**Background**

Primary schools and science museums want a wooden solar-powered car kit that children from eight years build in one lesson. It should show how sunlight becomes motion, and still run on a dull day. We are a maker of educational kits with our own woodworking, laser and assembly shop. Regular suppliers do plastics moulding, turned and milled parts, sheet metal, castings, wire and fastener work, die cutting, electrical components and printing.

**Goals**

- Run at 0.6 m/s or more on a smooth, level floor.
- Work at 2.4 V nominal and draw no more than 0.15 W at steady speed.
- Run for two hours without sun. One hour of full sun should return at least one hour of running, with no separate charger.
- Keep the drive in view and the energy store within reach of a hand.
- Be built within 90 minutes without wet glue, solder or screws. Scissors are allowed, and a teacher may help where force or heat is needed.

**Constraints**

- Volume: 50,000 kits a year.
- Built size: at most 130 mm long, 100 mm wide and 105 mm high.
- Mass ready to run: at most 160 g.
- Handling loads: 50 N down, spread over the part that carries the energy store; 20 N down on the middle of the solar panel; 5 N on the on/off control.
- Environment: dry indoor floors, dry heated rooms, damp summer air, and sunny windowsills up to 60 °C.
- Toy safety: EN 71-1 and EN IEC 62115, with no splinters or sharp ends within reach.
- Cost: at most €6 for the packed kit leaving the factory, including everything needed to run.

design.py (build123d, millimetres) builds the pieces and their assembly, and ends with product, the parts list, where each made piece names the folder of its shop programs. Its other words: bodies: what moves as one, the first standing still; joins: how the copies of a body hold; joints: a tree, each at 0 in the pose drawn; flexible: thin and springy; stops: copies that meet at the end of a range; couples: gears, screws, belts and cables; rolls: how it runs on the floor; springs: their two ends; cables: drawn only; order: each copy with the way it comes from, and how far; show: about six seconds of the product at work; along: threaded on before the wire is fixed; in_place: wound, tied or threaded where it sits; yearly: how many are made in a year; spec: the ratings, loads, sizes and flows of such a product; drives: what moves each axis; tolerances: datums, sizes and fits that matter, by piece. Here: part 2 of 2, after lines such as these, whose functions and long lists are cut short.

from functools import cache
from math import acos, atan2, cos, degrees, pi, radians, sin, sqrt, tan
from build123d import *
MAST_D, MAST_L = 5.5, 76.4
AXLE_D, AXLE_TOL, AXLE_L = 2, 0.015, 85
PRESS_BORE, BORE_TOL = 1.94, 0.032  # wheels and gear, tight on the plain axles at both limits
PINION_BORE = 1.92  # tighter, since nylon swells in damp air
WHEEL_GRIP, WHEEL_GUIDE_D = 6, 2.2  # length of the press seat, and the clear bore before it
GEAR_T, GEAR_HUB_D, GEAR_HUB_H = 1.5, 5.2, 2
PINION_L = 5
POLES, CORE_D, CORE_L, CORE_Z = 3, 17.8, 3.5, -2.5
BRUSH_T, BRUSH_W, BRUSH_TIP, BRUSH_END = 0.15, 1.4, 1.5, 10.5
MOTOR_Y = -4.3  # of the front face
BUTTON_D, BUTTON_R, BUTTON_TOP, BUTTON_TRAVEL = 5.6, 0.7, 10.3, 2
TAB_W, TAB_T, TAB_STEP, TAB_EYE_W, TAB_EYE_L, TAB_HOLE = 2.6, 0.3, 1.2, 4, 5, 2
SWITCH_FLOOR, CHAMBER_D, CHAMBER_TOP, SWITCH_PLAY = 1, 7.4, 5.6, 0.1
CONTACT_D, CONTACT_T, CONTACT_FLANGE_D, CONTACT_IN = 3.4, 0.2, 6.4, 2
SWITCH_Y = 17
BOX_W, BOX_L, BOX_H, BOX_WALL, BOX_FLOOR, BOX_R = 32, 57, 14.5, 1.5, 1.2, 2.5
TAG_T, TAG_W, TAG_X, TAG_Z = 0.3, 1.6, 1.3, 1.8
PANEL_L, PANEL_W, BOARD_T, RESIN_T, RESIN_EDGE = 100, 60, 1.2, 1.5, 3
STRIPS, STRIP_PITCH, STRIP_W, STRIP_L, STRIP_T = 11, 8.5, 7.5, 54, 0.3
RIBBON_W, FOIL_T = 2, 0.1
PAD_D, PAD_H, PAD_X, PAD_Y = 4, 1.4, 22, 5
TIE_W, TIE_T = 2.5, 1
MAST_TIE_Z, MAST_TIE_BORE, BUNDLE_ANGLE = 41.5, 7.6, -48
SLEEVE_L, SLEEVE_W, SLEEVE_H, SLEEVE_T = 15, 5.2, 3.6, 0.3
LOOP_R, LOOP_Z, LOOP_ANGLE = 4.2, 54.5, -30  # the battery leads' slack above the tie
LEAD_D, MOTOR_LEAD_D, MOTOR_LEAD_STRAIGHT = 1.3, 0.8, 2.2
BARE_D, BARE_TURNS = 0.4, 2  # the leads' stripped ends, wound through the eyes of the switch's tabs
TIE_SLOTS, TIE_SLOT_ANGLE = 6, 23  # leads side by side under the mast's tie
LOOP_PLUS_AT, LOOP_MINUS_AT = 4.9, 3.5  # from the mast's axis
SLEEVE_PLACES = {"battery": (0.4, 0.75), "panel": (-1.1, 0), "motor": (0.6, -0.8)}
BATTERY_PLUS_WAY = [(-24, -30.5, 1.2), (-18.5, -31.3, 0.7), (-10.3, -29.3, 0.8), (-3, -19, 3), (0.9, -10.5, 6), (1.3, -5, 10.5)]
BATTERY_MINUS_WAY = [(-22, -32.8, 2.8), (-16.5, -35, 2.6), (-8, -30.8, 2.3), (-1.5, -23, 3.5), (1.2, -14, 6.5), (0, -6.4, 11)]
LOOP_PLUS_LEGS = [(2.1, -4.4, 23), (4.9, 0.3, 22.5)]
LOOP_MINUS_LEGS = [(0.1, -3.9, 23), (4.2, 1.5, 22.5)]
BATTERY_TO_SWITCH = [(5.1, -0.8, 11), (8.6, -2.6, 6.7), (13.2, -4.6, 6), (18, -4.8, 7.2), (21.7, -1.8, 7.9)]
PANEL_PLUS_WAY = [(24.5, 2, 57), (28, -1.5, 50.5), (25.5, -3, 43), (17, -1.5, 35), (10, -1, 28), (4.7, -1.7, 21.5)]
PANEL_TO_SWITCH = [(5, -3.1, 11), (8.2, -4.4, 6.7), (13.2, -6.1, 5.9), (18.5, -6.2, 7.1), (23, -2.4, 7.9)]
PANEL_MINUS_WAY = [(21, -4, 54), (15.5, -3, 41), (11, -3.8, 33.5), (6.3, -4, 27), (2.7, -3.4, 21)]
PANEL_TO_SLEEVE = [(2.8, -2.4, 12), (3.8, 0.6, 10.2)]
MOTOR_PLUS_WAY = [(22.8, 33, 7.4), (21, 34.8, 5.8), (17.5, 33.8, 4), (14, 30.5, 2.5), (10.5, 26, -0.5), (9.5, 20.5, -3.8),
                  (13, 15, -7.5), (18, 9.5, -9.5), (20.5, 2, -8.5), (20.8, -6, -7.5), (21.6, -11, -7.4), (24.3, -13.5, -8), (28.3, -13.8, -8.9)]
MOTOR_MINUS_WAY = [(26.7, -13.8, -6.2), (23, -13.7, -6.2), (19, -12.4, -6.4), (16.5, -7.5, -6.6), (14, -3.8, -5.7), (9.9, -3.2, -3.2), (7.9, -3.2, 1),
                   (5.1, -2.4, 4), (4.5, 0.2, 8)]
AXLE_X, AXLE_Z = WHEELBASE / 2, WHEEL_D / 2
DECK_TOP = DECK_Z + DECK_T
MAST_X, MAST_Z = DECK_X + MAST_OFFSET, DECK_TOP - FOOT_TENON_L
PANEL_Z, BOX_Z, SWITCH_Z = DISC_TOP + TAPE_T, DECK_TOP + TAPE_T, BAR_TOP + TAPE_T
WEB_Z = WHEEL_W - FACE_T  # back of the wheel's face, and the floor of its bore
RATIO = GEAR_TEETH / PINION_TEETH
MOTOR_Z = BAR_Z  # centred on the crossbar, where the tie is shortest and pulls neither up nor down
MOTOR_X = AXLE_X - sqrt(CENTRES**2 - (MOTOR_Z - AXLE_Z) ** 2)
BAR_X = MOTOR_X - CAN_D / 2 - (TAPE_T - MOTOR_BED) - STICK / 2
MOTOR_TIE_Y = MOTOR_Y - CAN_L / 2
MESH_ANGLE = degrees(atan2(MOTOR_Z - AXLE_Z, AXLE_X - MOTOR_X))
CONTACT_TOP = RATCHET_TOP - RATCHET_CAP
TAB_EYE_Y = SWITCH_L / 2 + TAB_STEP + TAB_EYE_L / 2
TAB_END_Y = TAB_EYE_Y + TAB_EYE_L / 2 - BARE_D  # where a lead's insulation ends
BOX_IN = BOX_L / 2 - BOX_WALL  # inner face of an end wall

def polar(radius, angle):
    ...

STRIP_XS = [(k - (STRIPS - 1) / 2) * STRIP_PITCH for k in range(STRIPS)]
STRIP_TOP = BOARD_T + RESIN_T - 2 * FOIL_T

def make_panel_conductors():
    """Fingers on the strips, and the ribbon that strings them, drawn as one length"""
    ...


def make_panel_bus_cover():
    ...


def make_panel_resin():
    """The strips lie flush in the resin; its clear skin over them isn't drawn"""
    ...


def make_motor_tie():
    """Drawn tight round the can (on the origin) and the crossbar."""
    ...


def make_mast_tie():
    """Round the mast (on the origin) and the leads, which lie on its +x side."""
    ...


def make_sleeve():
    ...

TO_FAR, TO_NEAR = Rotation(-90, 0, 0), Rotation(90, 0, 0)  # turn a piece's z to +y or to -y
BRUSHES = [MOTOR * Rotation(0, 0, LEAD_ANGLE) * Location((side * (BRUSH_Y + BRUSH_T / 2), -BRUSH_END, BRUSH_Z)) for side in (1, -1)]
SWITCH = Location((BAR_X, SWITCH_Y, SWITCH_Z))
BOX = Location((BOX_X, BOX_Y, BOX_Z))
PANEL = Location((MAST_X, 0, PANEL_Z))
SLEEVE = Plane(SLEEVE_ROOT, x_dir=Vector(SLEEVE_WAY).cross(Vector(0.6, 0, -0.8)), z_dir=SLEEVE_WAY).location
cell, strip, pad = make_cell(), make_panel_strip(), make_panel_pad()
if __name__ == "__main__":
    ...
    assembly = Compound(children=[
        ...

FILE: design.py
        *[PANEL * Location((x, 0, STRIP_TOP - STRIP_T)) * strip for x in STRIP_XS],  # Panel strip
        PANEL * Location((0, 0, STRIP_TOP)) * make_panel_conductors(),  # Panel conductors-1
        PANEL * Location((0, 0, STRIP_TOP + FOIL_T)) * make_panel_bus_cover(),  # Panel bus cover-1
        PANEL * Location((0, 0, BOARD_T)) * make_panel_resin(),  # Panel resin-1
        *[PANEL * Location((PAD_X, side * PAD_Y)) * pad for side in (1, -1)],  # Panel pad
        Location((MOTOR_X, MOTOR_TIE_Y, MOTOR_Z)) * TO_NEAR * make_motor_tie(),  # Motor tie-1
        Location((MAST_X, 0, MAST_TIE_Z), (0, 0, BUNDLE_ANGLE)) * make_mast_tie(),  # Mast tie-1
        SLEEVE * make_sleeve(),  # Sleeve-1
    ])


# ---------------------------------------------------------------- product


def copies(name, count):
    return [f"{name}-{k + 1}" for k in range(count)]


def unit(bought, parts):
    """The pieces of one bought unit: name -> (copies, material, finish, grams a copy)."""
    pieces = {name: {"bought": bought, "material": material, "finish": finish, "grams": grams} for name, (_, material, finish, grams) in parts.items()}
    return pieces, [copy for name, part in parts.items() for copy in copies(name, part[0])]


MOTOR_PIECES, MOTOR_COPIES = unit("small brushed DC motor 300, 0.7 to 5 V, 2300 rpm at 2 V", {
    "Motor can": (1, "steel", "zinc steel", 6.6),
    "Motor cover": (1, "steel", "steel", 1.9),
    "Motor brush base": (1, "PBT", "#b4b4ac plastic", 0.6),
    "Motor brush": (2, "phosphor bronze", "phosphor bronze", 0.02),
    "Motor magnet": (1, "ferrite", "#303030 plastic", 4.6),
    "Motor bush": (2, "sintered bronze", "brass", 0.16),
    "Motor shaft": (1, "steel", "steel", 0.6),
    "Motor thrust collar": (1, "PA6", "white plastic", 0.02),
    "Motor core": (1, "electrical steel", "steel", 3.2),
    "Motor coil": (3, "copper", "copper", 0.7),
    "Motor commutator hub": (1, "PBT", "white plastic", 0.05),
    "Motor commutator segment": (3, "copper", "copper", 0.02)})
SWITCH_PIECES, SWITCH_COPIES = unit("latching push switch 18 x 12, 30 V 1 A", {
    "Switch base": (1, "PA6", "black plastic", 0.65),
    "Switch cover": (1, "PA6", "black plastic", 0.65),
    "Switch tab": (2, "brass", "nickel", 0.12),
    "Switch spring": (1, "spring steel", "steel", 0.03),
    "Switch contact cup": (1, "phosphor bronze", "nickel", 0.1),
    "Switch ratchet": (1, "acetal (POM)", "white plastic", 0.06),
    "Switch button": (1, "PA6", "black plastic", 0.11)})
BOX_PIECES, BOX_COPIES = unit("battery holder 2 x AA, 57 x 32 x 14.5, with leads", {
    "Battery tray": (1, "ABS", "black plastic", 7.5),  # such holders are sold in PP and ABS; tape holds better on ABS
    "Battery eyelet": (3, "brass", "nickel", 0.09),
    "Battery lead tag": (2, "brass", "nickel", 0.17),
    "Battery link": (1, "brass", "nickel", 0.22),
    "Battery spring": (2, "spring steel", "nickel", 0.14)})
PANEL_PIECES, PANEL_COPIES = unit("small solar panel 5.5 V 0.8 W, 100 x 60, epoxy", {
    "Panel board": (1, "FR4", "black plastic", 13.3),
    "Panel strip": (STRIPS, "silicon", "#1e2c48 plastic", 0.28),
    "Panel conductors": (1, "tinned copper", "tinned", 0.5),
    "Panel bus cover": (1, "PET", "black plastic", 0.04),
    "Panel resin": (1, "epoxy", "#0e1016 plastic", 7.5),
    "Panel pad": (2, "tinned copper", "tinned", 0.1)})
for springy in (MOTOR_PIECES["Motor brush"], BOX_PIECES["Battery spring"]):
    springy["flexible"] = True


def at(place, *point):
    """A point of a unit, in the car's frame."""
    return tuple((place * Location(point)).position)


def way(points):
    return [(MAST_X + x, y, DECK_TOP + z) for x, y, z in points]


def up_through_tie(slot):
    """Bottom and top of one of the places between the mast and its tie."""
    x, y = polar((MAST_D + LEAD_D) / 2 + 0.05, BUNDLE_ANGLE + (slot - (TIE_SLOTS - 1) / 2) * TIE_SLOT_ANGLE)
    return [(MAST_X + x, y, MAST_TIE_Z + side * TIE_W / 2) for side in (-1, 1)]


def down_through_tie(slot):
    return up_through_tie(slot)[::-1]


def out_of_box(side):
    return [at(BOX, side * TAG_X, y, TAG_Z) for y in (-BOX_IN, -BOX_L / 2)]


def out_of_motor(brush):
    return [at(brush, 0, y, BRUSH_W / 2) for y in (0, -MOTOR_LEAD_STRAIGHT)]


def on_inner_tab(side):
    return at(SWITCH, side * LEAD_D / 2, -TAB_END_Y, TAB_T + LEAD_D / 2)


def slack_loop(off_mast, legs):
    place, (up, down) = Location((MAST_X, 0, LOOP_Z), (0, 0, LOOP_ANGLE)), way(legs)
    return [up, *(at(place, off_mast, *polar(LOOP_R, angle)) for angle in range(190, -11, -50)), down]


def into_sleeve(source):
    """The three black leads close in on one another, and their bare ends are twisted together."""
    across, up = SLEEVE_PLACES[source]
    return [at(SLEEVE, across * apart, up * apart, SLEEVE_L * depth) for apart, depth in ((1, 0), (1, 0.35), (0.3, 0.75))]


def round_eye(end):
    """The turns of a stripped end round the outer rim of a tab's eye; end is -1 for the inner tab and 1 for the outer."""
    inner, outer = TAB_EYE_Y + (TAB_HOLE - BARE_D) / 2, TAB_EYE_Y + (TAB_EYE_L + BARE_D) / 2
    over, under = TAB_T + BARE_D / 2, -BARE_D / 2
    turn = [(TAB_END_Y, over), (inner + BARE_D, over), (inner, TAB_T / 2), (inner + BARE_D, under), (TAB_END_Y, under), (outer, TAB_T / 2)]
    corners = turn * BARE_TURNS + turn[:1]
    return [at(SWITCH, (k / len(turn) - BARE_TURNS / 2) * BARE_D, end * y, z) for k, (y, z) in enumerate(corners)]


def lead(diameter, finish, points):
    """A wire through these points; at each it runs midway between the ways to its neighbours."""
    spots = [Vector(p) for p in points]
    ways = [(b - a).normalized() for a, b in zip(spots, spots[1:])]
    ways = [(a + b).normalized() for a, b in zip(ways[:1] + ways, ways + ways[-1:])]
    return {"d": diameter, "finish": finish, "through": [["frame", list(p), list(w)] for p, w in zip(spots, ways)]}


RED, BLACK = "#d0202c plastic", "black plastic"

# One rail, 2.4 V: two AA cells in series (0.2 A at the motor's stall), with the panel (5.5 V, 0.15 A) in parallel, which also charges them.
# The panel limits its own current: in full sun 0.15 A into 1600 mAh is 0.09 C, under the 0.1 C that NiMH cells take without a timer.
#   cell 1 - -> spring, link, eyelet -> cell 2 +, all inside the holder
#   battery +, panel +  -> red leads -> the switch's inner tab
#   the switch's outer tab -> thin red lead -> one brush of the motor
#   battery -, panel -, the motor's other brush -> black leads -> twisted together in the sleeve
# The switch (1 A) is the motor's only driver and stop; there is no board, fuse, brake or sensor.
# In the dark the panel's eleven strips draw under 1 mA from the cells, so it has no blocking diode.
# In the sleeve the leads are drawn insulated to their ends; 10 of each is bare and twisted
CABLES = [
    lead(LEAD_D, RED, [*out_of_box(-1), *way(BATTERY_PLUS_WAY), *up_through_tie(1), *slack_loop(LOOP_PLUS_AT, LOOP_PLUS_LEGS),
                       *down_through_tie(4), *way(BATTERY_TO_SWITCH), on_inner_tab(-1)]),
    lead(LEAD_D, BLACK, [*out_of_box(1), *way(BATTERY_MINUS_WAY), *up_through_tie(0), *slack_loop(LOOP_MINUS_AT, LOOP_MINUS_LEGS),
                         *down_through_tie(5), *into_sleeve("battery")]),
    lead(LEAD_D, RED, [at(PANEL, PAD_X, PAD_Y, -PAD_H), *way(PANEL_PLUS_WAY), *down_through_tie(3), *way(PANEL_TO_SWITCH), on_inner_tab(1)]),
    lead(LEAD_D, BLACK, [at(PANEL, PAD_X, -PAD_Y, -PAD_H), *way(PANEL_MINUS_WAY), *down_through_tie(2), *way(PANEL_TO_SLEEVE),
                         *into_sleeve("panel")]),
    lead(MOTOR_LEAD_D, RED, [at(SWITCH, 0, TAB_END_Y, TAB_T + MOTOR_LEAD_D / 2), *way(MOTOR_PLUS_WAY),
                             *out_of_motor(BRUSHES[1])[::-1]]),
    lead(MOTOR_LEAD_D, BLACK, [*out_of_motor(BRUSHES[0]), *way(MOTOR_MINUS_WAY), *into_sleeve("motor")]),
    *[lead(BARE_D, "copper", round_eye(end)) for end in (-1, 1)],
]

product = {
    "name": "Wooden solar kit car",
    "yearly": 50000,
    "pieces": {
        "Rail": {"folder": "rail", "material": "pine", "finish": "pine"},
        "Crossbar": {"folder": "crossbar", "material": "pine", "finish": "pine"},
        "Deck": {"folder": "deck", "material": "plywood", "finish": "plywood"},
        "Mast": {"folder": "mast", "material": "maple", "finish": "maple"},
        "Panel disc": {"folder": "panel_disc", "material": "plywood", "finish": "plywood"},
        "Square tape pad": {"folder": "square_tape_pad", "material": "foam", "finish": "white plastic"},
        "Short tape pad": {"folder": "short_tape_pad", "material": "foam", "finish": "white plastic"},
        "Long tape pad": {"folder": "long_tape_pad", "material": "foam", "finish": "white plastic"},
        "Axle": {"folder": "axle", "material": "bolt steel 23MnB4", "finish": "nickel"},
        "Wheel": {"folder": "wheel", "material": "PP", "finish": "black plastic"},
        "Spur gear": {"folder": "spur_gear", "material": "acetal (POM)", "finish": "#ee7420 plastic"},
        "Pinion": {"folder": "pinion", "material": "PA6", "finish": "white plastic"},
        **MOTOR_PIECES, **SWITCH_PIECES, **BOX_PIECES, **PANEL_PIECES,
        # The panel charges whatever is fitted, so the kit comes with NiMH cells in place of dry ones, and its manual allows no others.
        "Cell": {"bought": "rechargeable AA cell, NiMH HR6, 1.2 V 1600 mAh", "material": "steel", "finish": "#241e48 plastic", "grams": 24},
        "Motor tie": {"bought": "cable tie 2.5 x 200, nylon, 80 N", "material": "pa66", "finish": "natural white nylon", "grams": 0.35, "flexible": True},
        "Mast tie": {"bought": "cable tie 2.5 x 200, nylon, 80 N", "material": "pa66", "finish": "natural white nylon", "grams": 0.14, "flexible": True},
        "Sleeve": {"bought": "heat-shrink tube 4 mm", "material": "polyolefin", "finish": "black rubber", "grams": 0.08, "flexible": True},
    },
    # The core pins are ground to size at the moulds' trial, and the bores are checked with pin gauges; the axles keep the drawn wire's band.
    "tolerances": {piece: {"features": [{"at": [diameter / 2, 0, z], "size": [-band, band]}]} for piece, (diameter, band, z) in {
        "Wheel": (PRESS_BORE, BORE_TOL, WEB_Z - WHEEL_GRIP / 2), "Spur gear": (PRESS_BORE, BORE_TOL, GEAR_T),
        "Pinion": (PINION_BORE, BORE_TOL, PINION_L / 2), "Axle": (AXLE_D, AXLE_TOL, 0)}.items()},
    "bodies": {
        "frame": ["Rail-1"],
        "driven axle": ["Axle-1", "Spur gear-1", "Wheel-1", "Wheel-2"],
        "free axle": ["Axle-2", "Wheel-3", "Wheel-4"],
        "rotor": ["Motor shaft-1", "Motor thrust collar-1", "Motor core-1", *copies("Motor coil", POLES), "Motor commutator hub-1",
                  *copies("Motor commutator segment", POLES), "Pinion-1"],
        "button": ["Switch button-1", "Switch ratchet-1", "Switch contact cup-1"],
    },
    "joins": [
        # The builder glues nothing: "glue" is the tape's own adhesive
        *[[pad, face, "glue"] for pad, faces in {
            "Long tape pad-1": ("Rail-1", "Deck-1"), "Long tape pad-2": ("Rail-2", "Deck-1"),
            "Square tape pad-1": ("Rail-1", "Crossbar-1"), "Square tape pad-2": ("Rail-2", "Crossbar-1"),
            "Long tape pad-3": ("Deck-1", "Battery tray-1"), "Long tape pad-4": ("Deck-1", "Battery tray-1"),
            "Short tape pad-1": ("Crossbar-1", "Switch base-1"), "Short tape pad-4": ("Crossbar-1", "Motor can-1"),
            "Short tape pad-2": ("Panel disc-1", "Panel board-1"), "Short tape pad-3": ("Panel disc-1", "Panel board-1")}.items() for face in faces],
        ["Mast-1", "Deck-1", "press"], ["Mast-1", "Panel disc-1", "press"],
        ["Axle-1", "Spur gear-1", "press"], ["Axle-1", "Wheel-1", "press"], ["Axle-1", "Wheel-2", "press"],
        ["Axle-2", "Wheel-3", "press"], ["Axle-2", "Wheel-4", "press"], ["Motor shaft-1", "Pinion-1", "press"],
        ["Motor tie-1", "Motor can-1", "tie"], ["Motor tie-1", "Crossbar-1", "tie"], ["Mast tie-1", "Mast-1", "tie"],
        *[[cell, "Battery tray-1", "snap"] for cell in copies("Cell", 2)],
        # Inside the panel, "glue" is the poured resin that pots it all
        *[["Panel resin-1", part, "glue"] for part in ("Panel board-1", *copies("Panel strip", STRIPS))],
        ["Panel bus cover-1", "Panel conductors-1", "glue"],
        *[["Panel conductors-1", strip, "solder"] for strip in copies("Panel strip", STRIPS)],
    ],
    "joints": [
        {"name": "drive", "type": "hinge", "on": "frame", "moves": "driven axle", "at": [AXLE_X, 0, AXLE_Z], "axis": [0, 1, 0]},
        {"name": "idle", "type": "hinge", "on": "frame", "moves": "free axle", "at": [-AXLE_X, 0, AXLE_Z], "axis": [0, 1, 0]},
        {"name": "motor", "type": "hinge", "on": "frame", "moves": "rotor", "at": [MOTOR_X, MOTOR_Y, MOTOR_Z], "axis": [0, 1, 0]},
        {"name": "push", "type": "slide", "on": "frame", "moves": "button", "at": [BAR_X, SWITCH_Y, SWITCH_Z + BUTTON_TOP], "axis": [0, 0, -1],
         "range": [0, BUTTON_TRAVEL]},
    ],
    "stops": [{"joint": "push", "at": 0, "between": ["Switch button-1", "Switch cover-1"]},
              {"joint": "push", "at": BUTTON_TRAVEL, "between": ["Switch contact cup-1", "Switch tab-1"]}],
    "springs": [{"copy": "Switch spring-1", "from": ["frame", [BAR_X, SWITCH_Y, SWITCH_Z + SWITCH_FLOOR]],
                 "to": ["button", [BAR_X, SWITCH_Y, SWITCH_Z + CONTACT_TOP - CONTACT_T]]}],
    "couples": [{"follows": "motor", "drive": "drive", "ratio": -RATIO, "between": ["Pinion-1", "Spur gear-1"]}],
    "rolls": {"along": [1, 0, 0], "wheels": [["drive", "Wheel-1"], ["idle", "Wheel-3"]], "driven_by": "drive"},
    # At 2.4 V the motor runs free at 2760 rpm, gives 0.3 mN m at its best and stalls at 1.26 mN m; the stage passes 90 %.
    "drives": [{"joint": "drive", "by": ["Motor can-1", "Motor shaft-1"], "rated": 0.0011, "peak": 0.0047, "speed": 3970, "brake": False}],
    "cables": CABLES,
    "order": [
        {"group": "chassis", "steps": [
            {"put": ["Axle-1"]},
            {"put": ["Spur gear-1"], "from": [0, -1, 0], "travel": 55},
            {"put": ["Rail-1"], "from": [0, -1, 0], "travel": 25},
            {"put": ["Rail-2"], "from": [0, 1, 0], "travel": 25},
            {"put": ["Axle-2"], "from": [0, -1, 0], "travel": 90},
            {"put": ["Long tape pad-1", "Long tape pad-2", "Square tape pad-1", "Square tape pad-2"], "from": [0, 0, 1], "travel": 15},
            {"put": ["Deck-1"], "from": [0, 0, 1], "travel": 15},
            {"put": ["Wheel-1", "Wheel-3"], "from": [0, -1, 0], "travel": 15},
            {"put": ["Wheel-2", "Wheel-4"], "from": [0, 1, 0], "travel": 15}]},
        {"put": ["@chassis"]},
        {"group": "drive", "steps": [
            {"put": MOTOR_COPIES},
            {"put": ["Pinion-1"], "from": [0, 1, 0], "travel": 10},
            {"put": ["Short tape pad-4"], "from": [-1, 0, 0], "travel": 10},
            {"put": ["Crossbar-1"], "from": [-1, 0, 0], "travel": 15},
            {"put": ["Motor tie-1"], "in_place": "tied"}]},
        # The gear is the crossbar's datum: with the car on its wheels, the teeth are closed on a strip of 0.08 paper
        # and kept so while the bar comes down on its pads. The strip is then wound out.
        {"put": ["@drive"], "from": [-cos(radians(MESH_ANGLE)), 0, sin(radians(MESH_ANGLE))], "travel": 35},
        {"put": ["Short tape pad-1", "Long tape pad-3", "Long tape pad-4"], "from": [0, 0, 1], "travel": 20},
        {"put": SWITCH_COPIES, "from": [0, 0, 1], "travel": 20},
        {"put": BOX_COPIES, "from": [0, 0, 1], "travel": 25},
        {"put": ["Mast-1"], "from": [0, 0, 1], "travel": 25},
        {"put": ["Panel disc-1"], "from": [0, 0, 1], "travel": 20},
        {"put": ["Short tape pad-2", "Short tape pad-3"], "from": [0, 0, 1], "travel": 10},
        {"put": PANEL_COPIES, "from": [0, 0, 1], "travel": 10},
        {"put": ["Sleeve-1"], "in_place": "threaded"},  # slid over the twisted ends, then shrunk with heat
        {"put": ["Mast tie-1"], "in_place": "tied"},
        {"put": ["Cell-1"], "path": [[0, 0, 20], [-30, 0, 0]]},
        {"put": ["Cell-2"], "path": [[0, 0, 20], [-45, 0, 0]]},
    ],
    "show": [
        {"move": {"push": BUTTON_TRAVEL}, "seconds": 0.5},
        {"move": {"push": 0}, "seconds": 0.4},
        {"move": {"drive": 720}, "seconds": 4.2, "steady": True},
        {"move": {"push": BUTTON_TRAVEL}, "seconds": 0.5},
        {"move": {"push": 0}, "seconds": 0.4},
    ],
    # Loads: a child's hand leaning on the deck, a thumb pressing the panel onto its tape, and a finger on the switch.
    "spec": {"size": [117, 88, 92], "grams": 143, "volts": 2.4, "watts": 0.15,
             "loads": [{"on": "Deck-1", "newtons": 50, "way": [0, 0, -1]},
                       {"on": "Panel board-1", "newtons": 20, "way": [0, 0, -1], "at": [MAST_X, 0, PANEL_Z + BOARD_T]},
                       {"joint": "push", "newtons": 5}]},
}
